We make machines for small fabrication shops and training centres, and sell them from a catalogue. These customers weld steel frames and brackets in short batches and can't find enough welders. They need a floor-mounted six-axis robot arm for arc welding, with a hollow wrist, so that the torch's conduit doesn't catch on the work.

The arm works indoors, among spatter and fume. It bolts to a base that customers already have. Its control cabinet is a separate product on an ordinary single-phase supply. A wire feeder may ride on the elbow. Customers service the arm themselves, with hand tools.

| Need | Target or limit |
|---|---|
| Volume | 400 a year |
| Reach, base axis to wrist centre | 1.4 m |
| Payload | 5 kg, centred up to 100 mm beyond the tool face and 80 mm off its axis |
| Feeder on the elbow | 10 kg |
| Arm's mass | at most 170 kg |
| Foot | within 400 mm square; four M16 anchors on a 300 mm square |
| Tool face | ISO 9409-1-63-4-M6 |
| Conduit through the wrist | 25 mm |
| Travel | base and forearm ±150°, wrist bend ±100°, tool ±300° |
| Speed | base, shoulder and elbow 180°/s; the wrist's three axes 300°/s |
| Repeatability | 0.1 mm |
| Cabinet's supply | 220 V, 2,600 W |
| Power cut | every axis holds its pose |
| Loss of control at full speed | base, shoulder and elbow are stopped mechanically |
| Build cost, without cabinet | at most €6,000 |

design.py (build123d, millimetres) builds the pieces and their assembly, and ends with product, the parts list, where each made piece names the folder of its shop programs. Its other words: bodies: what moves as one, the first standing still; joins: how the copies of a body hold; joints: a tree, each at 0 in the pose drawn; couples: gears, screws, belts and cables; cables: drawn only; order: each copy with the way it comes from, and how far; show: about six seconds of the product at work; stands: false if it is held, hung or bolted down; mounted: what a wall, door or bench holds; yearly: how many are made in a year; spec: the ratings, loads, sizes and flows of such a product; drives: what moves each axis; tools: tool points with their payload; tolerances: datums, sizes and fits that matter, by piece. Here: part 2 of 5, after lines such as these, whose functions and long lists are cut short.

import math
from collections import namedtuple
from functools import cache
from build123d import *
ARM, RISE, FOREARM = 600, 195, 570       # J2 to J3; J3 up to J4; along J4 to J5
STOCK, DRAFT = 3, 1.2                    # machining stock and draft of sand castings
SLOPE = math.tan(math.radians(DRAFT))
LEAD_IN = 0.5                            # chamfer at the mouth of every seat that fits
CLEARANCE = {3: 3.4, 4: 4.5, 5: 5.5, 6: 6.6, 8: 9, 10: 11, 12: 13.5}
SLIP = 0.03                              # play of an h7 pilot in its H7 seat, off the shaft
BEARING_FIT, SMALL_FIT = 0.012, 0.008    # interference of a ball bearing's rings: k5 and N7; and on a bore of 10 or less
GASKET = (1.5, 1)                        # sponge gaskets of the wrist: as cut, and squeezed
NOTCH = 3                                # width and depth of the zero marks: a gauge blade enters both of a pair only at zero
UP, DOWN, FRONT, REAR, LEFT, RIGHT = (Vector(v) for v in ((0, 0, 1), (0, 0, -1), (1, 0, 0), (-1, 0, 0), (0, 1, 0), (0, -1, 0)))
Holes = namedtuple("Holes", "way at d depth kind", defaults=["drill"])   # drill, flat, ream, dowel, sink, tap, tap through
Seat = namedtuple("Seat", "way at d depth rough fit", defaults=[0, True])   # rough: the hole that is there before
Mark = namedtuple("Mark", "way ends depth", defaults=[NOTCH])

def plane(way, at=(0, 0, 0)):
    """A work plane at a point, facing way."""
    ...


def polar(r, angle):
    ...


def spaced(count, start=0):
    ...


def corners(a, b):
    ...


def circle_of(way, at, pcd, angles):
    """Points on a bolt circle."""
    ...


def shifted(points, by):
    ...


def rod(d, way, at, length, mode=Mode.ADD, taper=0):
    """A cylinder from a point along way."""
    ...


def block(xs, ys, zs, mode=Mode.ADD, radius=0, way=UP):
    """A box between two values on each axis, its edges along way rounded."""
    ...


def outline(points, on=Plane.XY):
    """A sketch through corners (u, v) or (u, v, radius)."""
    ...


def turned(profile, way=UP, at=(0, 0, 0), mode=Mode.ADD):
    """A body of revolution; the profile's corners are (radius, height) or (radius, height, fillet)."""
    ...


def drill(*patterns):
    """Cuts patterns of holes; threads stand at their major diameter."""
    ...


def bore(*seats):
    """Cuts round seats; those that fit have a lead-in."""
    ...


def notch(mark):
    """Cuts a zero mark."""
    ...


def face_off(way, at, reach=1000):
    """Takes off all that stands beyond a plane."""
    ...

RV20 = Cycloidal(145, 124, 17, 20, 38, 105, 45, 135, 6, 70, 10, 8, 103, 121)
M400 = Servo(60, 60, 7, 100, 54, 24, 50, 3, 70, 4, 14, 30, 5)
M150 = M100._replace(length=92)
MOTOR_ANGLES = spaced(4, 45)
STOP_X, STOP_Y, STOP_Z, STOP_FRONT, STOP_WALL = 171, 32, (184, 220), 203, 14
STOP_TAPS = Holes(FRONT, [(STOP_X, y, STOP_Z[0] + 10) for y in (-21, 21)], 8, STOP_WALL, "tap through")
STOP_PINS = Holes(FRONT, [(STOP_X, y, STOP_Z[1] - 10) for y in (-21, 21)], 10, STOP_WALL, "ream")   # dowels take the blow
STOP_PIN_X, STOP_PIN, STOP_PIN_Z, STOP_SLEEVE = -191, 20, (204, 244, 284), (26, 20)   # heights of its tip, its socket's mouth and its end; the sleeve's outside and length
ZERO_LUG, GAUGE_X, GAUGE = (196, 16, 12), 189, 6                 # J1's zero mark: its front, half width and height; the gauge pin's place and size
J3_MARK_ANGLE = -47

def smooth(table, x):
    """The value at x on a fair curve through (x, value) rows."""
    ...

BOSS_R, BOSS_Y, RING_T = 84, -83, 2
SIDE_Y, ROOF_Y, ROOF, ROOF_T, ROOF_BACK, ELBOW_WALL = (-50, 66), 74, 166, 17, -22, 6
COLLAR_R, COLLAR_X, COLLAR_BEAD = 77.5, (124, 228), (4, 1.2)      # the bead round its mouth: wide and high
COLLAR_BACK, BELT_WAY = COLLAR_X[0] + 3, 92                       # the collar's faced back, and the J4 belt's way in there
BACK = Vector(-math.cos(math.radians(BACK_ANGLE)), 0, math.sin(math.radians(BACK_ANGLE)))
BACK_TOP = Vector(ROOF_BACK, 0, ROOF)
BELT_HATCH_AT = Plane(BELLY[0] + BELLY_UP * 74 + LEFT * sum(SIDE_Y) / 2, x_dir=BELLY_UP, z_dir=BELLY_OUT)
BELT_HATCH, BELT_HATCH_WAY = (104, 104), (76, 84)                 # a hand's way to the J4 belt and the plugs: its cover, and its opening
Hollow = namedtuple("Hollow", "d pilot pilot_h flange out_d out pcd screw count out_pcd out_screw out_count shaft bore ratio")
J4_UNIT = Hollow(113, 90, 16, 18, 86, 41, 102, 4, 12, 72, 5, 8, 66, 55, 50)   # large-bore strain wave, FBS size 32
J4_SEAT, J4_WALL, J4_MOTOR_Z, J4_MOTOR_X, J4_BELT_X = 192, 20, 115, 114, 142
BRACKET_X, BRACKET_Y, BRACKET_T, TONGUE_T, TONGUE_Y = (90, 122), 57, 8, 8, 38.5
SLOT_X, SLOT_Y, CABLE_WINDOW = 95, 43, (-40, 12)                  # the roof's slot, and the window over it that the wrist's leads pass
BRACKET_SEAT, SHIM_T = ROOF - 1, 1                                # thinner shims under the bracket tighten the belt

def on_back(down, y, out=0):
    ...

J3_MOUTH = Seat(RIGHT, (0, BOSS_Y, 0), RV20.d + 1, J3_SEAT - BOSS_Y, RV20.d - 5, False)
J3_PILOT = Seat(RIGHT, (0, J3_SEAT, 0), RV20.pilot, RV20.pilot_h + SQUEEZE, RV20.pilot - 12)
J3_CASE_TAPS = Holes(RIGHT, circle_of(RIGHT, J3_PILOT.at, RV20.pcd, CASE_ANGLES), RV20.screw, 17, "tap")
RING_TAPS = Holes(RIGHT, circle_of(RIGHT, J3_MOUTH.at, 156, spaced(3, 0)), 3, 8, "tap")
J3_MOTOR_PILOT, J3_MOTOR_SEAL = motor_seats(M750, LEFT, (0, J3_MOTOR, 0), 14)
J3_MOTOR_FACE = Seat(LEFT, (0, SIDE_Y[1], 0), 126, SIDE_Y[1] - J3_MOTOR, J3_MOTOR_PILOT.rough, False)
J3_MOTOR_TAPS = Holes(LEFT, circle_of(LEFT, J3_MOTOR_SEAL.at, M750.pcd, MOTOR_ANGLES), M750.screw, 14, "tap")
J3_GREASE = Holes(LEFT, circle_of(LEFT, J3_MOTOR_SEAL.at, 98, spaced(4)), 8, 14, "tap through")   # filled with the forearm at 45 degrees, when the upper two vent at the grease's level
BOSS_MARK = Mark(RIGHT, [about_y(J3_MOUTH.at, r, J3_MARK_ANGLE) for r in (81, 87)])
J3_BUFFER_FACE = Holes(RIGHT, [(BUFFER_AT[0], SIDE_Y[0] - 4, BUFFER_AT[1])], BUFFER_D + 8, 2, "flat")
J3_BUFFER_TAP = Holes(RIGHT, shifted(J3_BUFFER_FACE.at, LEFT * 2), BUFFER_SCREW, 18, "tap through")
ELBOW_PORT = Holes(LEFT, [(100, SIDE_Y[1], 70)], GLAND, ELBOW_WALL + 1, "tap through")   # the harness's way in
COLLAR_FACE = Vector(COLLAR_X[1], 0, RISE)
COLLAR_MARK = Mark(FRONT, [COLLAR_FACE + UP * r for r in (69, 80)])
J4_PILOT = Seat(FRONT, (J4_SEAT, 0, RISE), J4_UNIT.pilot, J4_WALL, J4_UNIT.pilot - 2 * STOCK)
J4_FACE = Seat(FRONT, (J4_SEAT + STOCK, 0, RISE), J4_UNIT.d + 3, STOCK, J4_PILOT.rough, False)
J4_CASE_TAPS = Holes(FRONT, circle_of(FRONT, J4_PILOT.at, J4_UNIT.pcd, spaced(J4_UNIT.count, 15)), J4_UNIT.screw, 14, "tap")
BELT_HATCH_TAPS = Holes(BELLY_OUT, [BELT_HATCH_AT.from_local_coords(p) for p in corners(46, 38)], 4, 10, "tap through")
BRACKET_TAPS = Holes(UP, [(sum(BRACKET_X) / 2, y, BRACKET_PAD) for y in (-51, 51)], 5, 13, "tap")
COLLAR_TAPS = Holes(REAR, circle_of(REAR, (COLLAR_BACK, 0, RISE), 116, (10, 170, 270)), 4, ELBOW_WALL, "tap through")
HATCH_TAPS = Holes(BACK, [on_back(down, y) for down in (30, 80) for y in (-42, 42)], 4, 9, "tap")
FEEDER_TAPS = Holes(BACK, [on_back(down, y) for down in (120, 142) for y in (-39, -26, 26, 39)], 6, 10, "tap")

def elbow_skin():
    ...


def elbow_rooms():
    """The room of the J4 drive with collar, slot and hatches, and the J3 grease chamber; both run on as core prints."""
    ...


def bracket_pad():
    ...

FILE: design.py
def make_elbow():
    with BuildPart() as part:
        add(elbow_skin())
        add(elbow_rooms(), mode=Mode.SUBTRACT)
        face_off(RIGHT, J3_MOUTH.at)
        face_off(FRONT, COLLAR_FACE)
        face_off(BACK, BACK_TOP)
        extrude(bracket_pad(), 8, mode=Mode.SUBTRACT)
        block((BRACKET_X[1], COLLAR_BACK), (-COLLAR_R - 1, COLLAR_R + 1), (ROOF + 1, RISE + COLLAR_R + 1), Mode.SUBTRACT)
        with BuildSketch(BELT_HATCH_AT) as seat:
            Rectangle(BELT_HATCH[0] + 6, 2 * BELT_HATCH[1])
        extrude(seat.sketch, 2 * STOCK, mode=Mode.SUBTRACT)
        notch(BOSS_MARK)
        notch(COLLAR_MARK)
        bore(J3_MOUTH, J3_PILOT, J3_MOTOR_FACE._replace(at=(0, SIDE_Y[1] + 1, 0), depth=J3_MOTOR_FACE.depth + 1), J3_MOTOR_SEAL, J3_MOTOR_PILOT, J4_FACE, J4_PILOT)
        drill(J3_CASE_TAPS, RING_TAPS, J3_MOTOR_TAPS, J3_GREASE, J3_BUFFER_FACE, J3_BUFFER_TAP, ELBOW_PORT, J4_CASE_TAPS, BRACKET_TAPS, COLLAR_TAPS,
              HATCH_TAPS, BELT_HATCH_TAPS, FEEDER_TAPS)
    return part.part


# ---------------------------------------------------------------- fork: origin on J4 above J3, x along the forearm
ROOT_X, ROOT_R, ROOT_T, NOSE_R = COLLAR_X[1] + 2, 75, 12, 40
COVER_Y, GAP_Y, CROTCH, COVER_T, FORK_WALL = 80, (-58, 44), 418, 4, 6
FORK_Y = COVER_Y - GASKET[1]                                      # the cheeks' faces
FORK_TOP = [(220, ROOT_R), (245, ROOT_R), (290, 78), (330, 81), (365, 81), (400, 74), (440, 59), (480, 46), (525, 40), (FOREARM, NOSE_R), (600, NOSE_R)]
FORK_BOTTOM = [(220, -ROOT_R), (243, -ROOT_R), (268, -60), (295, -33), (330, -16), (370, -11), (420, -13), (480, -25), (530, -37), (FOREARM, -NOSE_R), (600, -NOSE_R)]
FORK_HALF = [(220, ROOT_R), (243, ROOT_R), (270, 80), (300, COVER_Y + 2.5), (330, COVER_Y + 2.5), (600, COVER_Y + 2.5)]
FORK_EDGE = [(220, 73), (243, 73), (268, 52), (295, 22), (325, 8), (360, 6), (400, 6), (600, 6)]      # radius of its long edges
COVER_BACK, ARCH_R = 304, 42
J4_OUT = J4_SEAT + J4_UNIT.out
J5_UNIT = Hollow(70, 56, 17, 11, 45, 19, 64, 3, 12, 17, 4, 6, 10, 0, 100)   # flat strain wave, size 20, 70 x 30 with its output bearing
J5_SEAT, J5_MOTOR, J5_BELT_Y = 54, (352.4, 44), 74.5
MOTOR_PLATE, MOTOR_SLOTS = (74, 40, 4), corners(30, 12)
POCKET_Y = (-64, J5_SEAT + 2)
TRUNNION_BEARING, TRUNNION_Y = (25, 37, 7), -60                   # 6805
SHIELD_Z, SHIELD_X = 22, (301, 400)
# The wrist's leads take J4's turn as a clock spring, in a drum in the fork's root
COIL_ROOM, COIL_END = (61, 9), 271                                # the drum's radius and its height over the axis; its front wall
LEAD_WAY, LEAD_PAD = (0, 36), 66                                  # the leads' way from there to the motor's room: its sides and its ceiling
SLEEVE_BUSH = (50, 55, 10)                                        # the J4 sleeve's front end runs in it

ROOT_PILOT = Seat(REAR, (ROOT_X, 0, 0), J4_UNIT.out_d, J4_OUT - ROOT_X, 44)
ROOT_BORE = Seat(REAR, (J4_OUT, 0, 0), SLEEVE_BUSH[1], ROOT_T, ROOT_PILOT.rough)
ROOT_HOLES = Holes(REAR, circle_of(FRONT, (J4_OUT, 0, 0), J4_UNIT.out_pcd, spaced(J4_UNIT.out_count, 22.5)), CLEARANCE[J4_UNIT.out_screw], ROOT_T + 2)
ROOT_PIN = Holes(REAR, [(J4_OUT, J4_UNIT.out_pcd / 2, 0)], 5, 6, "dowel")
ROOT_FACE = Seat(FRONT, (J4_OUT + ROOT_T + 2, 0, 0), 84, 2, ROOT_BORE.d, False)
ROOT_MARK = Mark(REAR, [(ROOT_X, 0, r) for r in (72, 78)])
J4_STOP_PIN, J4_STOP_SLEEVE = (10, 32), (16, 12)                  # across and long; the sleeve is of urethane
J4_PIN = Holes(REAR, [(ROOT_X, 0, 61.5)], J4_STOP_PIN[0] - 0.02, 19, "dowel")
NOSE_MARK = Holes(DOWN, [(FOREARM, 49, -NOSE_R)], NOTCH, 4, "dowel")   # J5's zero: a gauge with two pins enters this and the blade's hole
J5_MOUTH = Seat(LEFT, (FOREARM, FORK_Y, 0), J5_UNIT.d + 0.5, FORK_Y - J5_SEAT, 0, False)
J5_PILOT = Seat(LEFT, (FOREARM, J5_SEAT, 0), J5_UNIT.pilot, J5_SEAT - GAP_Y[1])
J5_CASE_ANGLES = spaced(J5_UNIT.count, 180 / J5_UNIT.count)
J5_CASE_TAPS = Holes(LEFT, circle_of(LEFT, J5_PILOT.at, J5_UNIT.pcd, J5_CASE_ANGLES), J5_UNIT.screw, J5_PILOT.depth, "tap through")
PLATE_TAPS = Holes(LEFT, [(J5_MOTOR[0] + x, J5_SEAT, J5_MOTOR[1] + z) for x, z in MOTOR_SLOTS], 4, J5_PILOT.depth, "tap through")
TRUNNION_SEAT = Seat(RIGHT, (FOREARM, TRUNNION_Y - TRUNNION_BEARING[2], 0), TRUNNION_BEARING[1] + SLIP, GAP_Y[0] - TRUNNION_Y + TRUNNION_BEARING[2], 34)   # cored; the ring floats in it
TRUNNION_SPOT = Seat(RIGHT, (FOREARM, TRUNNION_SEAT.at[1] - 2, 0), 48, 2, TRUNNION_SEAT.rough, False)
J6_CABLE_WAY = Holes(RIGHT, [(321, POCKET_Y[0], 51)], 24, FORK_WALL + 0.5, "flat")
LEAD_PLUG, PLUG_FOOT = (28, 14, 12), (5, 4.5)                     # an in-line plug: long, wide, high; its ribbed foot
J6_PLUG_HOLE = Holes(DOWN, [(321, -24, LEAD_PAD)], PLUG_FOOT[0], PLUG_FOOT[1], "dowel")
LEAD_CLAMP_TAP = Holes(DOWN, [(290, 10, LEAD_PAD)], 4, 7, "tap")
COVER_SCREWS, COVER_BOSS = [(318, 6), (400, 65), (442, 50), (400, -3), (470, -14), (526, -27), (526, 33)], 11
COVER_TAPS = {way: Holes(way, [(x, way.Y * COVER_Y, z) for x, z in COVER_SCREWS], 4, 9.5, "tap") for way in (LEFT, RIGHT)}
COVER_STOP = 7                                                    # a pad round each tap stands through the gasket, and limits its squeeze
SHIELD_TAPS = Holes(DOWN, [(x, y, SHIELD_Z) for x in (SHIELD_X[0] + 7, SHIELD_X[1] - 7) for y in (-51, 37.5)], 4, 9, "tap")


def fork_section(x):
    top, bottom, half, edge = (smooth(table, x) for table in (FORK_TOP, FORK_BOTTOM, FORK_HALF, FORK_EDGE))
    drop, edge = half * SLOPE, min(edge, (top - bottom) / 2 - half * SLOPE - 0.5)
    return outline([(0, top), (-half, top - drop, edge), (-half, bottom + drop, edge), (0, bottom), (half, bottom + drop, edge), (half, top - drop, edge)], Plane.YZ.offset(x))


def cheek_outline(inset):
    """The side of a cheek, drawn in by inset."""
    xs = [COVER_BACK + 22 + k * (FOREARM - COVER_BACK - 22) / 10 for k in range(11)]
    def side(table, way):
        slopes = [(smooth(table, x + 1) - smooth(table, x - 1)) / 2 * (x < FOREARM) for x in xs]
        return [(x + way * inset * s / math.hypot(1, s), smooth(table, x) - way * inset / math.hypot(1, s)) for x, s in zip(xs, slopes)]
    top, bottom = side(FORK_TOP, 1), side(FORK_BOTTOM, -1)
    with BuildSketch() as sketch:
        with BuildLine():
            ThreePointArc(top[-1], (FOREARM + NOSE_R - inset, 0), bottom[-1])
            Spline(*top[::-1], (COVER_BACK + inset - 6, 62 - inset / 2), (COVER_BACK + inset - 10, 33), (COVER_BACK + inset - 4, 2 + inset / 2), *bottom, tangents=[(-1, 0), (1, 0)])
        make_face()
    return sketch.sketch


def cheek_pocket():
    with BuildSketch() as sketch:
        add(cheek_outline(8))
        with Locations(*COVER_SCREWS):
            Circle(COVER_BOSS / 2, mode=Mode.SUBTRACT)
        with Locations(Vector(COVER_SCREWS[0]) + REAR * COVER_BOSS / 2):
            SlotCenterToCenter(COVER_BOSS, COVER_BOSS, mode=Mode.SUBTRACT)
    return sketch.sketch


@cache
def fork_skin():
    count = 24
    with BuildPart() as part:
        add(Solid.make_loft([fork_section(ROOT_X - STOCK + k * (FOREARM - ROOT_X + STOCK) / count).wire() for k in range(count + 1)]))
        revolve(split(fork_section(FOREARM), Plane.XY, mode=Mode.PRIVATE), Axis((FOREARM, 0, 0), LEFT), 180)
    return part.part


@cache
def fork_rooms():
    """The gap with arch and motor room, and the two cheek pockets; each runs on as a core print."""
    middle, r = sum(GAP_Y) / 2, (GAP_Y[1] - GAP_Y[0]) / 2
    with BuildPart() as gap:
        top = [(x, smooth(FORK_TOP, x) - FORK_WALL - 1) for x in (300, 330, 365, 390, CROTCH - 10)]
        extrude(outline([(285, -90), (285, 30, 10), *top[:-1], (*top[-1], 4), (CROTCH - 10, -90)], Plane.XZ.offset(-GAP_Y[1])), GAP_Y[1] - GAP_Y[0])
        extrude(outline([(CROTCH, GAP_Y[0], r - 0.5), (FOREARM + 70, GAP_Y[0]), (FOREARM + 70, GAP_Y[1]), (CROTCH, GAP_Y[1], r - 0.5)], Plane.XY.offset(-90)), 200)
        wall = J4_OUT + ROOT_T + 2
        turned([(0, ROOT_X - 20), (ROOT_BORE.rough / 2, ROOT_X - 20), (ROOT_BORE.rough / 2, wall), (ARCH_R, wall), (ARCH_R, CROTCH + r), (0, CROTCH + r)], FRONT)
        turned([(0, wall), (COIL_ROOM[0], wall, 5), (COIL_ROOM[0], COIL_END, 5), (0, COIL_END)], FRONT, (0, 0, COIL_ROOM[1]))
        block((COIL_END - 10, SHIELD_X[0]), LEAD_WAY, (0, LEAD_PAD), radius=3, way=FRONT)
        x, y, _ = J6_PLUG_HOLE.at[0]
        block((COIL_END + 10, x + LEAD_PLUG[1] / 2), (y - 10, y + 10), (LEAD_PAD, LEAD_PAD + 12), Mode.SUBTRACT, 5)   # the plug's pad runs back to the root, which feeds it
        rod(2 * J4_STOP_PIN[0] + 2, FRONT, J4_PIN.at[0], J4_PIN.depth + 5, Mode.SUBTRACT)
        block((J5_MOTOR[0] - 24, J5_MOTOR[0] + 24), (0, POCKET_Y[1] + 5), (J5_MOTOR[1] - 21.5, J5_MOTOR[1] + 21.5), radius=3, way=LEFT)
        for x, y, z in SHIELD_TAPS.at:
            block((x - 6, x + 6), (y - 6, y + 16) if y > 0 else (y - 16, y + 6), (z, z + 16), Mode.SUBTRACT, 3)
    pockets = []
    for way, floor in zip((RIGHT, LEFT), POCKET_Y):
        with BuildPart() as pocket:
            extrude(Plane.XZ.offset(-floor) * cheek_pocket(), COVER_Y + 20 - abs(floor), dir=way)
            if way == RIGHT:
                rod(TRUNNION_SPOT.d - 2, RIGHT, (FOREARM, floor, 0), floor - TRUNNION_SPOT.at[1], Mode.SUBTRACT)
                rod(TRUNNION_SEAT.rough, LEFT, TRUNNION_SPOT.at, GAP_Y[0] - TRUNNION_SPOT.at[1] + FORK_WALL)
        pockets.append(pocket.part)
    return gap.part, *pockets


def plate_pad():
    with BuildSketch(Plane.XZ.offset(-J5_SEAT)) as sketch:
        with Locations(J5_MOTOR):
            RectangleRounded(MOTOR_PLATE[0] + 6, MOTOR_PLATE[1] + 2, 6.5)
    return sketch.sketch


def make_fork():
    with BuildPart() as part:
        add(fork_skin())
        for room in fork_rooms():
            add(room, mode=Mode.SUBTRACT)
        face_off(REAR, ROOT_PILOT.at)
        for way in (LEFT, RIGHT):
            face_off(way, way * FORK_Y)
            for at in COVER_TAPS[way].at:
                rod(COVER_STOP, -way, at, 2 * GASKET[1])
        extrude(plate_pad(), FORK_Y - J5_SEAT, dir=LEFT, mode=Mode.SUBTRACT)
        bore(ROOT_PILOT, ROOT_BORE, ROOT_FACE, J5_MOUTH, J5_PILOT, TRUNNION_SPOT, TRUNNION_SEAT)
        notch(ROOT_MARK)
        drill(ROOT_HOLES, ROOT_PIN, J4_PIN, NOSE_MARK, J5_CASE_TAPS, PLATE_TAPS, J6_CABLE_WAY, J6_PLUG_HOLE, LEAD_CLAMP_TAP, *COVER_TAPS.values(), SHIELD_TAPS)
    return part.part


# ---------------------------------------------------------------- wrist: origin where J5 meets J6, the tool along -z
CASE_R, POD_R, CASE_TOP, CASE_SPLIT, CASE_END = 50, 30, -103, -145, -163
MODULE, GEAR_TEETH, PINION_TEETH, GEAR_Z = 1, 72, 24, (-154, -142)
POD_ANGLE = -42
POD = polar(MODULE * (GEAR_TEETH + PINION_TEETH) / 2, POD_ANGLE)
POST, POST_WALL, POST_TOP, POST_FLOOR, POST_LID_T = 23.8, 2.6, 30, -133, 2   # half its width
POST_RIB = (9, 4.5)                                               # up the post's front: half its width, and its height
BLADE_Y, BLADE_R, BLADE_FOOT = (21, 42), 39, 26                   # the side that J5 drives
EAR_Y, EAR_BACK, EAR_T = (POD[1] - POST, -26), -22, 8
EAR_SLOPE = [(EAR_BACK - 1, -16), (POD[0] - POST, CASE_TOP + 4)]  # the ear's back runs down to the post: x, z
EAR_ROOM_BACK, EAR_WALL = -13, 6                                  # the ear is cored down along that slope
EAR_FEED = (20, -82)                                              # under the gearhead's square adapter the post's corner is filled, and feeds the ear: radius, top
SEAM_Z, SEAM, FLUTES, FLUTE = -125, (1.5, 0.6), (-12, 0, 12), (6, 1.5)   # the groove round the gear case and the flutes in its side: place, width and depth
CEILING, PASSAGE = -139, 40                                       # the slot between post and blade takes a conduit of up to 28
GEAR_ROOM_R, CASE_HOLLOW = 40, (8.5, 22, 50)                      # a hollow over the gears' room: wide, deep, and its ends' angle from the pod
J6_BEARING, J6_BEARING_Z, J6_SHOULDERS = (60, 76, 8), -165, (65, 70.5)   # crossed rollers, RA6008 with preload (CC0), both rings clamped
TOP_SEAL, SEAL = (50, 58, 4), (J6_SHOULDERS[0], 72, 4)            # lip seals over and under the gears
FLANGE_D, FLANGE_Z = 80, (-183, -171)
Gearhead = namedtuple("Gearhead", "d length pilot nose pcd screw shaft shaft_l key ratio")
J6_UNIT = Gearhead(40, 62, 26, 6, 34, 4, 10, 20, 3, 15)           # planetary, two stages; its nose carries the output bearing next to the pinion

J5_SPIGOT, BLADE_WEB, BLADE_WASHER = (10, 4), 6, (24, 2)          # the J5 output's spigot; one steel washer lies under all six heads
J5_OUT = J5_SEAT - J5_UNIT.out
BLADE_RECESS = Seat(LEFT, (0, BLADE_Y[1], 0), J5_UNIT.pilot + 2, BLADE_Y[1] - J5_OUT, 0, False)
BLADE_PILOT = Seat(LEFT, (0, J5_OUT, 0), J5_SPIGOT[0], BLADE_WEB)   # reamed through the ear, in line with the trunnion's seat
BLADE_HOLES = Holes(LEFT, circle_of(LEFT, BLADE_PILOT.at, J5_UNIT.out_pcd, spaced(J5_UNIT.out_count, 30)), CLEARANCE[J5_UNIT.out_screw], BLADE_WEB)
WASHER_HOLES = Holes(UP, [(p.X, p.Z, BLADE_WASHER[1]) for p in BLADE_HOLES.at], J5_UNIT.out_screw + 0.3, BLADE_WASHER[1])
J5_DOWEL = (5, 14, 17)                                            # it carries J5's torque with the screws: across, long, from the axis
BLADE_PIN = Holes(LEFT, [(0, J5_OUT, -J5_DOWEL[2])], J5_DOWEL[0], 8, "dowel")
BLADE_FLOOR = J5_OUT - BLADE_WEB
EAR_WAY = Holes(RIGHT, [(0, EAR_Y[0], 0)], 24.25, BLADE_FLOOR - EAR_Y[0], "flat")
EAR_SPOT = Seat(RIGHT, (0, EAR_Y[0], 0), 30, 0.5, EAR_WAY.d, False)
EAR_SEAT = Seat(RIGHT, (0, EAR_Y[0] + EAR_SPOT.depth, 0), 24.5, EAR_T - EAR_SPOT.depth, EAR_WAY.d)
EAR_BORE = Holes(UP, [(0, EAR_Y[0] + EAR_T / 2, POST_TOP)], CLEARANCE[4], 10, "flat")
EAR_TAP = Holes(UP, shifted(EAR_BORE.at, DOWN * EAR_BORE.depth), 4, POST_TOP - EAR_BORE.depth - 12, "tap through")   # locks the trunnion
BLADE_MARK = Holes(REAR, [(-BLADE_R, 37, 0)], NOTCH, 3, "dowel")
BLADE_PLUG = Holes(LEFT, [(0, BLADE_Y[1], -72)], 16, 6, "flat")
TOP_SEAL_SEAT = Seat(DOWN, (0, 0, CEILING), TOP_SEAL[1], TOP_SEAL[2] + 0.5, PASSAGE)
POD_PILOT = Seat(DOWN, (*POD, CEILING), J6_UNIT.pilot, POST_FLOOR - CEILING, 20)
POD_FACE = Holes(UP, [(*POD, POST_FLOOR + 1)], J6_UNIT.d + 1, 1, "flat")
POD_HOLES = Holes(DOWN, circle_of(UP, POD_PILOT.at, J6_UNIT.pcd, spaced(4, POD_ANGLE + 45)), CLEARANCE[J6_UNIT.screw], POST_FLOOR - CEILING)
CASE_SCREWS = [polar(r, POD_ANGLE + side * angle) for r, angle in ((48, 37), (45, 95), (45, 145)) for side in (-1, 1)]
CASE_TAPS = Holes(DOWN, [(x, y, CASE_SPLIT) for x, y in CASE_SCREWS], 3, 9, "tap")
CASE_PINS = Holes(DOWN, circle_of(UP, (0, 0, CASE_SPLIT), 90, spaced(2, POD_ANGLE + 53)), 4, 6, "dowel")   # they set the gears' centre distance
POST_TAPS = Holes(UP, [(EAR_BACK + 4.5, y, POST_TOP) for y in (EAR_Y[0] + 5, EAR_Y[1] - 5)] + [(POD[0] + POST + 0.7, POD[1], POST_TOP)], 3, 8, "tap")


def case_outline(on=Plane.XY):
    """Two circles and their tangents."""
    lean = math.degrees(math.acos((CASE_R - POD_R) / math.hypot(*POD)))
    big = [polar(CASE_R, POD_ANGLE + a) for a in (lean, 180, -lean)]
    small = [(POD[0] + x, POD[1] + y) for x, y in (polar(POD_R, POD_ANGLE + a) for a in (-lean, 0, lean))]
    with BuildSketch(on) as sketch:
        with BuildLine():
            ThreePointArc(*big)
            Line(big[2], small[0])
            ThreePointArc(*small)
            Line(small[2], big[0])
        make_face()
    return sketch.sketch


def post_outline(z):
    x0, x1, y0, y1 = POD[0] - POST, POD[0] + POST, POD[1] - POST, POD[1] + POST
    half, high = POST_RIB
    rib = [(x1, POD[1] - half, 1), (x1 + high, POD[1] - half + 2, 2), (x1 + high, POD[1] + half - 2, 2), (x1, POD[1] + half, 1)]
    return outline([(EAR_BACK, y0, 3), (x1, y0, 10), *rib, (x1, y1, 8), (x0, y1, 14), (x0, EAR_Y[1]), (EAR_BACK, EAR_Y[1], 3)], Plane.XY.offset(z))


def wrist_rooms(top, bottom):
    """The hollow of post and ear, run up to top, and the gears' room with the passage, run down to bottom."""
    inside, floor = POST - POST_WALL, POD_FACE.at[0][2]
    x0, x1, y0, y1 = POD[0] - inside, POD[0] + inside, POD[1] - inside, POD[1] + inside
    head, foot = map(Vector, EAR_SLOPE)
    with BuildPart() as post:
        for radius, z in ((EAR_FEED[0], floor), (5, EAR_FEED[1])):
            extrude(outline([(x0, y0, radius), (x1, y0, 7.5), (x1, y1, 5), (x0, y1, 11.5)], Plane.XY.offset(z)), top - z)
        with BuildPart():
            block((EAR_ROOM_BACK, POD[0]), (EAR_Y[0] + EAR_T, EAR_Y[1] - 3), (EAR_FEED[1], top), radius=2)
            out = Vector(foot.Y - head.Y, 0, head.X - foot.X).normalized()
            face_off(out, Vector(head.X, 0, head.Y) - out * EAR_WALL)
    with BuildPart() as gears:
        rod(PASSAGE + 1, DOWN, (0, 0, CASE_TOP), CASE_TOP - bottom)
        rod(2 * GEAR_ROOM_R, DOWN, (0, 0, CEILING), CEILING - bottom)
        rod(44, DOWN, POD_PILOT.at, CEILING - bottom)
        wide, deep, angle = CASE_HOLLOW
        middle = Edge.make_three_point_arc(*[polar(GEAR_ROOM_R - wide / 2, POD_ANGLE + a) for a in (angle, 180, -angle)])
        with BuildSketch(Plane.XY.offset(CEILING)) as hollow:
            SlotArc(middle, wide)
        extrude(hollow.sketch, deep, dir=UP)
    return post.part, gears.part


@cache
def wrist_casting():
    with BuildPart() as part:
        extrude(post_outline(CASE_TOP), POST_TOP + 1 - CASE_TOP)
        extrude(outline([*EAR_SLOPE, *[(x, CASE_TOP) for x, _ in EAR_SLOPE[::-1]]], Plane.XZ), 70, mode=Mode.SUBTRACT)
        with BuildSketch(Plane.XZ.offset(-BLADE_Y[1] - 1)):
            Circle(BLADE_R)
            Polygon(polar(BLADE_R, -7), polar(BLADE_R, 187), (-BLADE_FOOT, CASE_TOP), (BLADE_FOOT, CASE_TOP), align=None)
        extrude(amount=BLADE_Y[1] + 1 - BLADE_Y[0])
        extrude(case_outline(Plane.XY.offset(CASE_SPLIT - 1)), CASE_TOP - CASE_SPLIT + 1)
        with BuildSketch(Plane.XY.offset(SEAM_Z)) as seam:
            add(offset(case_outline(), 1, mode=Mode.PRIVATE))
            add(offset(case_outline(), -SEAM[1], mode=Mode.PRIVATE), mode=Mode.SUBTRACT)
        extrude(seam.sketch, SEAM[0] / 2, both=True, mode=Mode.SUBTRACT)
        add(wrist_rooms(BLADE_R, CASE_END), mode=Mode.SUBTRACT)
    return part.part


def flute_floor(x):
    return math.sqrt(CASE_R ** 2 - x ** 2) - FLUTE[1]


def make_wrist_housing():
    with BuildPart() as part:
        add(wrist_casting())
        block((-60, 70), (-70, 0), (POST_TOP, POST_TOP + 5), Mode.SUBTRACT)
        face_off(DOWN, (0, 0, CASE_SPLIT))
        block((-60, 60), (BLADE_Y[1], 60), (CASE_TOP, 60), Mode.SUBTRACT)
        for x in FLUTES:
            block((x - FLUTE[0] / 2, x + FLUTE[0] / 2), (flute_floor(x), CASE_R + 1), (CASE_SPLIT, CASE_TOP), Mode.SUBTRACT)
        bore(BLADE_RECESS, BLADE_PILOT, EAR_SPOT, EAR_SEAT, TOP_SEAL_SEAT, POD_PILOT)
        drill(BLADE_HOLES, BLADE_PIN, BLADE_MARK, BLADE_PLUG, EAR_WAY, EAR_BORE, EAR_TAP, POD_FACE, POD_HOLES, CASE_TAPS, CASE_PINS, POST_TAPS)
    return part.part


# ---------------------------------------------------------------- J6 output
# The tool face is ISO 9409-1-63-4-M6: an 80 h8 spigot, a 40 H7 bore, four M6 and one 6 H7 pin hole on a circle of 63
TOOL_PCD = 63
TOOL_TAPS = Holes(DOWN, circle_of(UP, (0, 0, FLANGE_Z[0]), TOOL_PCD, spaced(4, 45)), 6, 8, "tap")
TOOL_PIN = Holes(DOWN, [(TOOL_PCD / 2, 0, FLANGE_Z[0])], 6, 6.5, "dowel")
PRESS_GAP = 0.2                                                   # left between two pieces that clamp a bearing's ring
FLANGE_TOP = J6_BEARING_Z + 3                                     # the flange's spigot enters the inner ring this far
SPINDLE_END = FLANGE_TOP + PRESS_GAP
SPINDLE_TAPS = Holes(DOWN, circle_of(UP, (0, 0, SPINDLE_END), 49, spaced(6, 30)), 3, 9, "tap")
SPINDLE_PIN = Holes(DOWN, [(-24.5, 0, SPINDLE_END)], 3, 5, "dowel")
FLANGE_BORES = Holes(DOWN, shifted(SPINDLE_TAPS.at, UP * (FLANGE_Z[0] - SPINDLE_END)), 6, 4, "flat")
FLANGE_HOLES = Holes(DOWN, shifted(FLANGE_BORES.at, UP * FLANGE_BORES.depth), CLEARANCE[3], FLANGE_TOP - FLANGE_Z[0] - FLANGE_BORES.depth)
FLANGE_PIN = Holes(UP, shifted(SPINDLE_PIN.at, DOWN * PRESS_GAP), SPINDLE_PIN.d, SPINDLE_PIN.depth, "dowel")
FLANGE_MARK = Holes(REAR, [(-FLANGE_D / 2, 0, FLANGE_Z[1] - 4)], NOTCH, 3, "dowel")   # J6's zero, with the cover's hole
COVER_MARK = Holes(REAR, [(-CASE_R, 0, CASE_END + 9)], NOTCH, 3, "dowel")
PINION_Z, BACKLASH = (GEAR_Z[0], GEAR_Z[1] + 0.5), 0.05
# The J6 wheel is split: four springs of 42 N turn its loose upper half against the pinion's other flanks with 4.7 N m
SPLIT_Z, SPLIT_HUB, SPLIT_PLAY = GEAR_Z[1] - 5, 47, 0.1
SPLIT_TURN = math.degrees(2 * BACKLASH / (MODULE * GEAR_TEETH / 2))
Spring = namedtuple("Spring", "wire d coils free fitted")
GEAR_SPRING, SPRING_R, SPRING_SEAT, SPRING_PIN = Spring(0.9, 4.8, 8, 16, 13), 28, -9, (4, 10)
SPRING_ANGLES, SPRING_PIN_Y = spaced(4, 33), SPRING_SEAT + GEAR_SPRING.fitted + SPRING_PIN[0] / 2
SPRING_PINS = Holes(UP, [(Rot(0, 0, angle) * Pos(SPRING_R, SPRING_PIN_Y, SPLIT_Z)).position for angle in SPRING_ANGLES], SPRING_PIN[0] + 0.1, 5.2, "flat")
WINDOW_R, WINDOW_CORNER = (SPRING_R - 2.7, SPRING_R + 2.7), 1.5
WINDOW_RELIEFS = Holes(UP, [(Rot(0, 0, angle + SPLIT_TURN) * Pos(r, SPRING_SEAT + 0.5, GEAR_Z[1])).position for angle in SPRING_ANGLES
                            for r in (WINDOW_R[0] + 0.5, WINDOW_R[1] - 0.5)], 1.6, GEAR_Z[1] - SPLIT_Z)   # drilled corners
RETAINER, RETAINER_FIT = (64, TOP_SEAL[0], 2), 0.05               # it keeps springs and loose half down: its disc, its hub, the disc's thickness; its interference
J6_SEAT = Seat(DOWN, (0, 0, CASE_END), J6_BEARING[1] + SLIP / 2, J6_BEARING_Z + J6_BEARING[2] - CASE_END, J6_SHOULDERS[1])
COVER_WAY = Seat(DOWN, J6_SEAT.at, J6_SHOULDERS[1], CASE_SPLIT - CASE_END, 0, False)
COVER_ROOMS = [Seat(UP, (*at, CASE_SPLIT), d, CASE_SPLIT - GEAR_Z[0] + more, 0, False) for at, d, more in (((0, 0), 77, 1), (POD, 30, 1), (POD, 16, 5.5))]   # wheel, pinion, its screw
CASE_BORES = Holes(DOWN, [(x, y, CASE_END) for x, y in CASE_SCREWS], 6.5, 5, "flat")
CASE_HOLES = Holes(DOWN, shifted(CASE_BORES.at, UP * CASE_BORES.depth), CLEARANCE[3], CASE_SPLIT - CASE_END - CASE_BORES.depth)
COVER_PINS = Holes(DOWN, shifted(CASE_PINS.at, UP * (CASE_END - CASE_SPLIT)), CASE_PINS.d, CASE_SPLIT - CASE_END, "ream")
CLAMP_RING_D, CLAMP_RING_Z = 96, (FLANGE_Z[1] + 1, CASE_END - PRESS_GAP)   # it presses the bearing's outer ring, and holds the lower seal
CLAMP_RING_TAPS = Holes(DOWN, circle_of(UP, J6_SEAT.at, 84, spaced(8, POD_ANGLE + 22.5)), 3, 10.5, "tap")
CLAMP_RING_HOLES = Holes(DOWN, shifted(CLAMP_RING_TAPS.at, UP * (CLAMP_RING_Z[0] - CASE_END)), 3, CLAMP_RING_Z[1] - CLAMP_RING_Z[0], "sink")
NECK, JOURNAL = (45 + RETAINER_FIT) / 2, (J6_BEARING[0] - BEARING_FIT) / 2   # radii; a preloaded bearing takes no interference
GEAR_TIP, RETAINER_Z, SPINDLE_TOP = MODULE * (GEAR_TEETH + 2) / 2, GEAR_Z[1] + SPLIT_PLAY, CEILING + TOP_SEAL[2] - 0.3
SPINDLE = [(NECK, SPINDLE_TOP), (NECK, RETAINER_Z), ((SPLIT_HUB - SLIP) / 2, RETAINER_Z), ((SPLIT_HUB - SLIP) / 2, SPLIT_Z),
           (GEAR_TIP, SPLIT_Z), (GEAR_TIP, GEAR_Z[0]), (J6_SHOULDERS[0] / 2, GEAR_Z[0]), (J6_SHOULDERS[0] / 2, J6_BEARING_Z + J6_BEARING[2]),
           (JOURNAL, J6_BEARING_Z + J6_BEARING[2]), (JOURNAL, SPINDLE_END)]


def chamfered(profile, *which, size=LEAD_IN):
    """A profile with some of its corners broken."""
    out = []
    for k, p in enumerate(profile):
        if k in which or k - len(profile) in which:
            out += [tuple(Vector(p) + (Vector(q) - Vector(p)).normalized() * size)[:2] for q in (profile[k - 1], profile[(k + 1) % len(profile)])]
        else:
            out.append(p)
    return out


def spindle_profile():
    return chamfered([(PASSAGE / 2, SPINDLE[0][1]), *SPINDLE, (PASSAGE / 2, SPINDLE_END)], 0, 1, 4, 7, -2, -1)

def gear_gaps(teeth, z):
    """The gaps of an involute gear, 20 degrees; a tooth stands on +x."""
    pitch = MODULE * teeth / 2
    base, root, top = pitch * math.cos(math.radians(20)), pitch - 1.25 * MODULE, pitch + MODULE + 0.2
    involute = lambda r: math.tan(a := math.acos(min(1, base / r))) - a
    half_gap = lambda r: math.degrees((math.pi * MODULE / 2 + BACKLASH) / 2 / pitch - involute(pitch) + involute(r))
    low = max(root, base)
    with BuildSketch() as gap:
        with BuildLine():
            flanks = [[polar(r, side * half_gap(r)) for r in (low, (low + top) / 2, top)] for side in (1, -1)]
            for flank in flanks:
                ThreePointArc(*flank)
            Line(flanks[0][2], flanks[1][2])
            Polyline(flanks[0][0], *([polar(root, side * half_gap(low)) for side in (1, -1)] if low > root else []), flanks[1][0])
        make_face()
    return [Pos(0, 0, z) * Rot(0, 0, angle) * gap.sketch.face() for angle in spaced(teeth, 180 / teeth)]


def key_top(shaft, key, play=0.1):
    return shaft / 2 + 0.43 * key + play


def keyway(shaft, key, z0, z1, mode=Mode.SUBTRACT, play=0.1):
    """A parallel key on +x, or its way."""
    block((0, key_top(shaft, key, play)), (-key / 2, key / 2), (z0, z1), mode)


def make_j6_spindle():
    with BuildPart() as part:
        turned(spindle_profile())
        extrude(Sketch(gear_gaps(GEAR_TEETH, GEAR_Z[0])), SPLIT_Z - GEAR_Z[0], dir=UP, mode=Mode.SUBTRACT)
        drill(SPINDLE_TAPS, SPINDLE_PIN, SPRING_PINS)
    return part.part


def split_wheel_profile():
    return chamfered([(SPLIT_HUB / 2, GEAR_Z[1]), (GEAR_TIP, GEAR_Z[1]), (GEAR_TIP, SPLIT_Z), (SPLIT_HUB / 2, SPLIT_Z)], 0, 1, 2, 3)


def spring_windows():
    """Each holds a spring and its pin; out of mesh the pin stops the wheel after 0.3, so that the pinion can wedge in."""
    (inner, outer), end = WINDOW_R, SPRING_PIN_Y + SPRING_PIN[0] / 2 + 0.3
    window = outline([(inner, SPRING_SEAT), (outer, SPRING_SEAT), (outer, end, WINDOW_CORNER), (inner, end, WINDOW_CORNER)])
    return Sketch([Pos(0, 0, SPLIT_Z) * Rot(0, 0, angle + SPLIT_TURN) * window.face() for angle in SPRING_ANGLES])


def make_j6_split_wheel():
    with BuildPart() as part:
        turned(split_wheel_profile())
        extrude(Sketch(gear_gaps(GEAR_TEETH, SPLIT_Z)), GEAR_Z[1] - SPLIT_Z, dir=UP, mode=Mode.SUBTRACT)
        extrude(spring_windows(), GEAR_Z[1] - SPLIT_Z, dir=UP, mode=Mode.SUBTRACT)
        drill(WINDOW_RELIEFS)
    return part.part


def make_j6_spring():
    return tube(GEAR_SPRING.d - 2 * GEAR_SPRING.wire, GEAR_SPRING.d, 0, GEAR_SPRING.fitted)


def retainer_profile():
    inside, disc, hub, top = NECK - RETAINER_FIT / 2, RETAINER[0] / 2, RETAINER[1] / 2, RETAINER_Z + RETAINER[2]
    return chamfered([(inside, SPINDLE_TOP), (hub, SPINDLE_TOP), (hub, top), (disc, top), (disc, RETAINER_Z), (inside, RETAINER_Z)], 0, 1, 3, 5, size=0.4)


def make_j6_retainer():
    with BuildPart() as part:
        turned(retainer_profile())
    return part.part


def pinion_profile():
    r, top = J6_UNIT.shaft / 2, MODULE * (PINION_TEETH + 2) / 2
    return chamfered([(r, PINION_Z[1]), (top, PINION_Z[1]), (top, PINION_Z[0]), (r, PINION_Z[0])], 0, 1, 2, 3, size=0.3)


def make_j6_pinion():
    with BuildPart() as part:
        turned(pinion_profile())
        extrude(Sketch(gear_gaps(PINION_TEETH, PINION_Z[0])), PINION_Z[1] - PINION_Z[0], dir=UP, mode=Mode.SUBTRACT)
        keyway(J6_UNIT.shaft, J6_UNIT.key, *PINION_Z)
    return part.part


def flange_profile():
    low, high = FLANGE_Z
    spigot, hub = (J6_BEARING[0] - SLIP) / 2, SEAL[0] / 2
    return chamfered([(PASSAGE / 2, FLANGE_TOP), (spigot, FLANGE_TOP), (spigot, J6_BEARING_Z), (hub, J6_BEARING_Z), (hub, high), (FLANGE_D / 2, high), (FLANGE_D / 2, low), (PASSAGE / 2, low)],
                     0, 1, 3, 5, 6, 7, size=0.4)


def make_tool_flange():
    with BuildPart() as part:
        turned(flange_profile())
        drill(FLANGE_BORES, FLANGE_HOLES, FLANGE_PIN, FLANGE_MARK, TOOL_TAPS, TOOL_PIN)
    return part.part


def make_gear_cover():
    """Liquid gasket seals its joint"""
    with BuildPart() as part:
        extrude(case_outline(Plane.XY.offset(CASE_END)), CASE_SPLIT - CASE_END)
        chamfer(part.faces().sort_by(Axis.Z)[0].edges(), 1)
        bore(J6_SEAT, COVER_WAY, *COVER_ROOMS)
        drill(CASE_BORES, CASE_HOLES, COVER_PINS, CLAMP_RING_TAPS, COVER_MARK)
    return part.part


def clamp_ring_profile():
    (low, high), pilot, land, seat = CLAMP_RING_Z, (J6_BEARING[1] + SLIP) / 2, J6_SHOULDERS[1] / 2, SEAL[1] / 2
    return chamfered([(pilot, high), (CLAMP_RING_D / 2, high), (CLAMP_RING_D / 2, low), (seat, low), (seat, low + SEAL[2]), (land, low + SEAL[2]), (land, J6_BEARING_Z), (pilot, J6_BEARING_Z)],
                     0, 2, 3, size=0.4)


def make_j6_clamp_ring():
    with BuildPart() as part:
        turned(clamp_ring_profile())
        drill(CLAMP_RING_HOLES)
    return part.part


def flat_piece(sketch, thickness, holes=(), d=0):
    """A blank cut from sheet, lying on z = 0."""
    with BuildPart() as part:
        extrude(sketch, thickness, dir=UP)
        if holes:
            drill(Holes(UP, [(p[0], p[1], thickness) for p in holes], d, thickness))
    return part.part


def make_blade_washer():
    with BuildSketch() as sketch:
        Circle(BLADE_WASHER[0] / 2)
    return flat_piece(sketch.sketch, BLADE_WASHER[1], WASHER_HOLES.at, WASHER_HOLES.d)


def make_post_lid():
    return flat_piece(post_outline(0), POST_LID_T, [tuple(p) for p in POST_TAPS.at], CLEARANCE[3])


def make_post_gasket():
    return flat_piece(offset(post_outline(0), -0.2), GASKET[0], [tuple(p) for p in POST_TAPS.at], CLEARANCE[3])


# ---------------------------------------------------------------- J5 trunnion, covers and motor plate
# The trunnion's z counts from the bearing's outer face. J6's leads pass through it in a liner with rounded mouths.
TRUNNION_BORE, TRUNNION_COLLAR, TRUNNION_BACK, LINER_BORE = 19, 28.5, -1, 16
TRUNNION_JOURNAL, TRUNNION_SHANK = (TRUNNION_BEARING[0] + BEARING_FIT) / 2, (EAR_SEAT.d - SLIP / 2) / 2   # radii; the shank slides into the wrist
TRUNNION_STEP = EAR_SEAT.at[1] - TRUNNION_SEAT.at[1]
TRUNNION_L = TRUNNION_STEP + EAR_SEAT.depth - 0.5
# The J5 input has a bearing on each side of the wave generator: one in the reducer's output, on a wave spring, and one in the cap,
# outside the seal. The pulley reaches over the second, which so takes 1.2 times the belt's pull. z counts from the reducer's seat
HUB_BEARING, HUB_BEARING_Z, HUB_SPRING = (8, 16, 5), -5.4, (1.1, 0.6, 0.2)   # 688; the spring's free and fitted height, and how far it is drawn into the bearing
CAP_BEARING, CAP_BEARING_Z, CAP_SEAL = (10, 19, 5), 13.5, (12, 19, 3)   # 6800, lip seal
CAP_Z, CAP_T, CAP_SPIGOT, CAP_BACK, CAP_NOSE, CAP_LIP = (9.5, 19.3), 2.5, 53, (56, 15), 23, 16   # its ends, its rim; its back: across and high; its lip's bore
CAP_RING = (55, 1)                                                # the O-ring in the reducer's face
GENERATOR_D, GENERATOR_Z, GENERATOR_FLAT, SHAFT_FLAT = 50, (2, 9), 4.4, 3.5
CAP_HOLES = Holes(UP, circle_of(UP, (0, 0, J5_UNIT.flange + CAP_T), J5_UNIT.pcd, J5_CASE_ANGLES), CLEARANCE[J5_UNIT.screw], CAP_T)
CAP_GREASE = Holes(UP, circle_of(UP, (0, 0, CAP_BACK[1]), 44, spaced(2, 100)), 4, CAP_BACK[1] - CAP_Z[0], "tap through")   # inlet and vent, beside the belt
COVER_EDGE = 2
COVER_HOLES = {way: Holes(way, shifted(taps.at, way * COVER_T), 4, COVER_T, "sink") for way, taps in COVER_TAPS.items()}
SHIELD_Y, SHIELD_T, SHIELD_LIP = (GAP_Y[0] + 2, GAP_Y[1] - 2), 1.5, 26
PLATE_MOTOR_TAPS = Holes(UP, circle_of(UP, (0, 0, MOTOR_PLATE[2]), M150.pcd, MOTOR_ANGLES[::2]), M150.screw, MOTOR_PLATE[2], "tap through")


def trunnion_profile():
    inside, collar, width = TRUNNION_BORE / 2, TRUNNION_COLLAR / 2, TRUNNION_BEARING[2]
    return chamfered([(inside, TRUNNION_L), (TRUNNION_SHANK, TRUNNION_L), (TRUNNION_SHANK, TRUNNION_STEP), (collar, TRUNNION_STEP), (collar, width),
                      (TRUNNION_JOURNAL, width), (TRUNNION_JOURNAL, TRUNNION_BACK), (inside, TRUNNION_BACK)], 0, 1, 6, 7)


def make_trunnion():
    with BuildPart() as part:
        turned(trunnion_profile())
    return part.part


def cap_profile():
    (low, end), seat, shoulder = CAP_Z, (CAP_BEARING[1] + SLIP / 2) / 2, CAP_BEARING_Z + CAP_BEARING[2]
    face, rim, (across, back), spigot = J5_UNIT.flange, J5_UNIT.flange + CAP_T, CAP_BACK, (CAP_SPIGOT - SLIP) / 2
    return chamfered([(CAP_LIP / 2, end), (CAP_NOSE / 2, end), (CAP_NOSE / 2, back), (across / 2, back), (across / 2, rim), (J5_UNIT.d / 2, rim), (J5_UNIT.d / 2, face),
                      (spigot, face), (spigot, low), (seat, low), (seat, shoulder), (CAP_LIP / 2, shoulder)], 1, 8, 9, size=0.3)


def make_j5_bearing_cap():
    with BuildPart() as part:
        turned(cap_profile())
        drill(CAP_HOLES, CAP_GREASE)
    return part.part


SHAFT_STEPS = [(M150.shaft - SLIP / 2, M150.shaft_l), (CAP_BEARING[0] + SMALL_FIT, CAP_BEARING_Z + CAP_BEARING[2] - PRESS_GAP), (CAP_SEAL[0], CAP_BEARING_Z),
               (J5_UNIT.shaft + 0.02, GENERATOR_Z[1]), (HUB_BEARING[0] + SMALL_FIT, HUB_BEARING_Z + HUB_BEARING[2])]   # pulley, bearing, seal, generator, bearing: across, and outer end
SHAFT_FLATS = [(GENERATOR_FLAT, (SHAFT_STEPS[4][1], GENERATOR_Z[1])), (SHAFT_FLAT, (CAP_Z[1] + 0.7, M150.shaft_l))]   # under the wave generator and under the pulley's set screw


def input_shaft_profile():
    ends = [z for _, z in SHAFT_STEPS] + [HUB_BEARING_Z]
    steps = [(d / 2, z) for (d, _), *zs in zip(SHAFT_STEPS, ends, ends[1:]) for z in zs]
    return chamfered([(0, ends[0]), *steps, (0, ends[-1])], 1, 3, 5, 8, 10, size=0.3)


def make_j5_input_shaft():
    with BuildPart() as part:
        turned(input_shaft_profile())
        for flat, zs in SHAFT_FLATS:
            block((-CAP_SEAL[0], -flat), (-CAP_SEAL[0], CAP_SEAL[0]), zs, Mode.SUBTRACT)
    return part.part


def cheek_cover(way):
    with BuildPart() as part:
        extrude(Plane.XZ.offset(-way.Y * COVER_Y) * cheek_outline(2), COVER_T, dir=way)
        chamfer(part.faces().sort_by(Axis((0, 0, 0), way))[-1].edges(), COVER_EDGE)
        drill(COVER_HOLES[way])
    return part.part


def make_belt_cover():
    return cheek_cover(LEFT)


def make_cable_cover():
    return cheek_cover(RIGHT)


def make_cheek_gasket():
    with BuildSketch() as sketch:
        add(cheek_outline(2.3))
        add(cheek_pocket(), mode=Mode.SUBTRACT)
    return flat_piece(sketch.sketch, GASKET[0], COVER_SCREWS, COVER_STOP)


def motor_plate_blank():
    with BuildSketch() as sketch:
        RectangleRounded(*MOTOR_PLATE[:2], 5)
        Circle(M150.pilot / 2 + 0.1, mode=Mode.SUBTRACT)
        with Locations(*MOTOR_SLOTS):
            SlotCenterToCenter(3, CLEARANCE[4], mode=Mode.SUBTRACT)
    return sketch.sketch


def make_j5_motor_plate():
    with BuildPart() as part:
        extrude(motor_plate_blank(), MOTOR_PLATE[2])
        drill(PLATE_MOTOR_TAPS)
    return part.part


def folded(line, t, on):
    """The section of bent sheet: line is its outside, which turns left by right angles; the inner radius is one thickness."""
    points = [Vector(p) for p in line]
    normals = [UP.cross((b - a).normalized()) for a, b in zip(points, points[1:])]
    inward = [normals[0], *(a + b for a, b in zip(normals, normals[1:])), normals[-1]]
    bent = lambda k: 0 < k < len(points) - 1
    outside = [(p.X, p.Y, 2 * t * bent(k)) for k, p in enumerate(points)]
    inside = [(p.X + n.X * t, p.Y + n.Y * t, t * bent(k)) for k, (p, n) in enumerate(zip(points, inward))]
    return outline(outside + inside[::-1], on)


def make_conduit_shield():
    low = SHIELD_Z - SHIELD_T
    with BuildPart() as part:
        extrude(folded([(SHIELD_X[0], low), (SHIELD_X[1] + 6, low), (SHIELD_X[1] + 6, low + SHIELD_LIP)], SHIELD_T, Plane.XZ.offset(-SHIELD_Y[0])), SHIELD_Y[1] - SHIELD_Y[0], dir=LEFT)
        drill(Holes(UP, SHIELD_TAPS.at, CLEARANCE[4], SHIELD_T))
    return part.part


# ---------------------------------------------------------------- J4 drive and the elbow's covers
Belt = namedtuple("Belt", "pitch width back groove small large")  # back: its thickness; groove: the teeth's width; small, large: teeth of the pulleys
J4_BELT, J5_BELT = Belt(5, 15, 1.6, 3.2, 24, 48), Belt(3, 6, 1.2, 1.9, 32, 32)   # HTD 5M and 3M
PULLEY_W, PULLEY_REGISTER = 18, 3
PULLEY_HOLES = Holes(UP, circle_of(UP, (0, 0, PULLEY_W), (J4_UNIT.shaft + J4_UNIT.bore) / 2, spaced(6)), CLEARANCE[3], PULLEY_W)
J4_SHAFT_END = J4_BELT_X + PULLEY_W / 2
# A steel sleeve stands still in J4's hollow shaft, 2.5 clear of it, between the collar cover and the fork's bush. The moulded guide inside it is
# a tube for the conduit that leaves a way beside it for the wrist's leads, and ends in their coil's bobbin. x counts as in the fork
SLEEVE, SLEEVE_X = (SLEEVE_BUSH[0], 1), (COLLAR_BACK, J4_OUT + ROOT_T)   # outside and wall; its ends
GUIDE_D, GUIDE_BORE, GUIDE_OFF, GUIDE_WALL = SLEEVE[0] - 2 * SLEEVE[1] - 0.4, 36, 4, 1.5   # the tube lies this far off the axis
GUIDE_BACK = COLLAR_BACK + 0.3                                    # short of the cover, so that its screws clamp the sleeve's length
GUIDE_RIBS, GUIDE_BOSS, MOULD_DRAFT = (GUIDE_BACK + 0.7, 184, 236), (6.4, 12), 0.6   # the ribs that carry it in the sleeve; its screws' bosses
BOBBIN_X, BOBBIN_D, BOBBIN_T = (252, COIL_END), 76, 2
GUIDE_X = (COLLAR_BACK - 2.5, COIL_END)                           # the tube's ends: the rear one stands in the cover
WRIST_LEAD, LEAD_APART, GROOVE_Y = 6.5, 6.8, -19.5                # the leads of J5 and J6; where they lie beside the tube
GUIDE_HOLES = Holes(REAR, circle_of(FRONT, (GUIDE_BACK, 0, 0), 41, (123, 237)), 2.4, 10, "flat")   # for tapping screws 2.9
COLLAR_COVER_R, COLLAR_COVER_T = 68, 2
COLLAR_COVER_AT = plane(REAR, (COLLAR_BACK, 0, RISE))
BRACKET_HOLES = Holes(UP, shifted(BRACKET_TAPS.at, UP * (SHIM_T + BRACKET_T)), CLEARANCE[5], BRACKET_T)
TONGUE_ROOT, TONGUE_FOOT, TAB = 3.5, J4_MOTOR_Z - 32, (12, 57, 7.5)   # the tab that carries the wrist's plugs: half width, end, root
TONGUE_PILOT = Seat(REAR, (J4_MOTOR_X, 0, J4_MOTOR_Z), M400.pilot, TONGUE_T)
TONGUE_TAPS = Holes(REAR, circle_of(REAR, TONGUE_PILOT.at, M400.pcd, MOTOR_ANGLES), M400.screw, TONGUE_T, "tap through")
TAB_HOLES = Holes(REAR, [(J4_MOTOR_X, 0, z) for z in (76.5, 62)], PLUG_FOOT[0], TONGUE_T)
HATCH_T, HATCH_SIZE, HATCH_MID = 3, (98, 86), 55
HATCH_AT = plane(BACK, on_back(HATCH_MID, 0))


def make_j4_sleeve():
    with BuildPart() as part:
        rod(SLEEVE[0], FRONT, (SLEEVE_X[0], 0, 0), SLEEVE_X[1] - SLEEVE_X[0])
        rod(SLEEVE[0] - 2 * SLEEVE[1], FRONT, (SLEEVE_X[0], 0, 0), SLEEVE_X[1] - SLEEVE_X[0], Mode.SUBTRACT)
    return part.part


def guide_cores():
    """The tube's bore narrows from both rounded mouths to the middle."""
    r, half = GUIDE_BORE / 2, (GUIDE_X[1] - GUIDE_X[0]) / 2
    profile = [(0, 0), (r + 0.8, 0), (r, 1.5, 3), (r - half * math.tan(math.radians(MOULD_DRAFT)), half), (0, half)]
    return [turned(profile, way, (x, GUIDE_OFF, 0), Mode.PRIVATE) for way, x in zip((FRONT, REAR), GUIDE_X)]


def lead_window():
    """Where the leads come through the bobbin's rear flange."""
    side, low, top = GUIDE_OFF - GUIDE_BORE / 2 - GUIDE_WALL, -LEAD_APART - 0.4, BOBBIN_D / 2 + 1
    return outline([(-top, low), (side - 0.6, low), (side - 0.3, 0), (-GUIDE_OFF, 0), (1 - GUIDE_OFF, top), (-top, top)], Plane.YZ.offset(BOBBIN_X[0] - 1))


def make_j4_lead_guide():
    (rear, front), shank, disc, outside = BOBBIN_X, GUIDE_D / 2, BOBBIN_D / 2, GUIDE_BORE / 2 + GUIDE_WALL
    (boss, boss_l), lug_back = GUIDE_BOSS, SLEEVE_X[1] - shank * math.tan(math.radians(MOULD_DRAFT))
    with BuildPart() as part:
        with BuildSketch():
            with Locations(*[(x, GUIDE_OFF + 2) for x in GUIDE_RIBS]):
                Rectangle(BOBBIN_T, 2 * (outside + 2.4))
            with Locations((rear + BOBBIN_T / 2, 0), (front - BOBBIN_T / 2, 0)):
                Rectangle(BOBBIN_T, BOBBIN_D + 2)
        extrude(amount=disc + 1, both=True, taper=MOULD_DRAFT)
        with BuildPart():
            with BuildSketch(Plane.YZ.offset(GUIDE_BACK)):
                (_, y, z), foot = GUIDE_HOLES.at[0], boss / 2 + 0.5
                Polygon((y + boss / 2, z), (y - boss / 2, z), (y - foot, 0), (y - boss / 2, -z), (y + boss / 2, -z), align=None)
                with Locations((y, z), (y, -z)):
                    Circle(boss / 2)
            extrude(amount=boss_l + 1)
            for way in (UP, DOWN):
                face_off((FRONT + way * SLOPE).normalized(), (GUIDE_BACK + boss_l + 0.5, 0, 0))
        turned([(0, GUIDE_BACK), (shank, GUIDE_BACK), (shank, SLEEVE_X[1]), (disc, SLEEVE_X[1]), (disc, front), (0, front)], FRONT, mode=Mode.INTERSECT)
        extrude(lead_window(), 2 * BOBBIN_T, dir=FRONT, mode=Mode.SUBTRACT)
        with BuildSketch():                                       # two lugs bear on the sleeve's end
            with Locations((lug_back, 0)):
                Rectangle(rear + 1 - lug_back, BOBBIN_T, align=(Align.MIN, Align.CENTER))
        extrude(amount=SLEEVE[0] / 2 + 1, both=True, taper=MOULD_DRAFT)
        rod(2 * outside, FRONT, (GUIDE_X[0], GUIDE_OFF, 0), GUIDE_X[1] - GUIDE_X[0])
        add(guide_cores(), mode=Mode.SUBTRACT)
        drill(GUIDE_HOLES)
    return part.part


def tongue_outline():
    side = [(TAB[0], TAB[1]), (TAB[0], TONGUE_FOOT, TAB[2]), (TONGUE_Y, TONGUE_FOOT), (TONGUE_Y, BRACKET_SEAT, TONGUE_ROOT), (TONGUE_Y + 9, BRACKET_SEAT), (TONGUE_Y + 9, BRACKET_SEAT + 1)]
    return outline(side + [(-y, *rest) for y, *rest in side[::-1]], Plane.YZ.offset(J4_MOTOR_X))


def make_j4_motor_bracket():
    with BuildPart() as part:
        block(BRACKET_X, (-BRACKET_Y, BRACKET_Y), (BRACKET_SEAT, BRACKET_SEAT + BRACKET_T), radius=9)
        extrude(tongue_outline(), TONGUE_T)
        block((SLOT_X, J4_MOTOR_X), CABLE_WINDOW, (BRACKET_SEAT, BRACKET_SEAT + BRACKET_T), Mode.SUBTRACT, 4.5)
        bore(TONGUE_PILOT)
        drill(BRACKET_HOLES, TONGUE_TAPS, TAB_HOLES)
    return part.part


def rounded(w, h, r):
    with BuildSketch() as sketch:
        RectangleRounded(w, h, r)
    return sketch.sketch


def make_elbow_hatch():
    return flat_piece(rounded(*HATCH_SIZE, 6), HATCH_T, [tuple(HATCH_AT.to_local_coords(p)) for p in HATCH_TAPS.at], CLEARANCE[4])


def make_belt_hatch():
    return flat_piece(rounded(*BELT_HATCH, 6), HATCH_T, [tuple(BELT_HATCH_AT.to_local_coords(p)) for p in BELT_HATCH_TAPS.at], CLEARANCE[4])


def make_j4_shim():
    """Slotted: it slides out sideways once the bracket's screws are slack."""
    half, y = (BRACKET_X[1] - BRACKET_X[0]) / 2, BRACKET_TAPS.at[1][1]
    inner, outer = SLOT_Y + 1 - y, BRACKET_Y - y
    with BuildSketch() as sketch:
        add(outline([(-half, inner, 1), (half, inner, 1), (half, outer, 9), (-half, outer, 9)]))
        with Locations((0, inner)):
            SlotCenterToCenter(-2 * inner, CLEARANCE[5], rotation=90, mode=Mode.SUBTRACT)
    return flat_piece(sketch.sketch, SHIM_T)


def make_collar_cover():
    """It carries the rear end of the guide and the sleeve."""
    with BuildSketch() as sketch:
        Circle(COLLAR_COVER_R)
        with Locations((0, RISE - ROOF - 2)):
            Rectangle(2 * COLLAR_R, COLLAR_R, align=(Align.CENTER, Align.MIN), mode=Mode.SUBTRACT)
        fillet(sketch.vertices().group_by(Axis.Y)[-1], 3)
        with Locations((GUIDE_OFF, 0)):
            Circle(GUIDE_BORE / 2 + GUIDE_WALL + 0.3, mode=Mode.SUBTRACT)
        with Locations((GROOVE_Y + 3, 0)):
            RectangleRounded(17, 16, 4, mode=Mode.SUBTRACT)
        with Locations(*[(p.Y, p.Z) for p in GUIDE_HOLES.at]):
            Circle(CLEARANCE[3] / 2, mode=Mode.SUBTRACT)
    return flat_piece(sketch.sketch, COLLAR_COVER_T, [tuple(COLLAR_COVER_AT.to_local_coords(p)) for p in COLLAR_TAPS.at], CLEARANCE[4])


def make_j3_ring():
    with BuildSketch() as sketch:
        Circle(BOSS_R - 0.5)
        Circle(RV20.pilot / 2 + 1, mode=Mode.SUBTRACT)
        a, b = BOSS_MARK.ends
        with Locations(((a.X + b.X) / 2, (a.Z + b.Z) / 2)):
            SlotCenterToCenter((b - a).length, NOTCH + 1, rotation=J3_MARK_ANGLE, mode=Mode.SUBTRACT)
    return flat_piece(sketch.sketch, RING_T, [(p.X, p.Z) for p in RING_TAPS.at], CLEARANCE[3])


# ---------------------------------------------------------------- plates, stop and connector box
STOP_BORES = Holes(FRONT, shifted(STOP_TAPS.at, FRONT * (STOP_FRONT - STOP_X)), 14, 16, "flat")
STOP_HOLES = Holes(FRONT, shifted(STOP_BORES.at, REAR * STOP_BORES.depth), CLEARANCE[8], STOP_FRONT - STOP_X - STOP_BORES.depth)
STOP_PIN_HOLES = Holes(REAR, STOP_PINS.at, STOP_PINS.d + 0.03, 12, "dowel")   # reamed over size: the stop slips onto its dowels
STOP_NOTCH, STOP_TAB = (10, 5), (8, 6, (203, 211))                # half width and depth; the tab's length, half width and heights
GAUGE_HOLE = Holes(UP, [(GAUGE_X, 0, STOP_Z[1] - STOP_NOTCH[1])], GAUGE, 12, "dowel")   # at zero a pin drops through the turret's lug into it
PIN_TAP = Holes(UP, [(0, 0, STOP_PIN_Z[2])], 6, 14, "tap")
BOX_BACK, BOX_Z, BOX_T, BOX_LIP, BOX_TOP_LIP = -260, (25, 200), 2, 20, 28
BOX_TOP = BOX_Z[1] - BOX_T
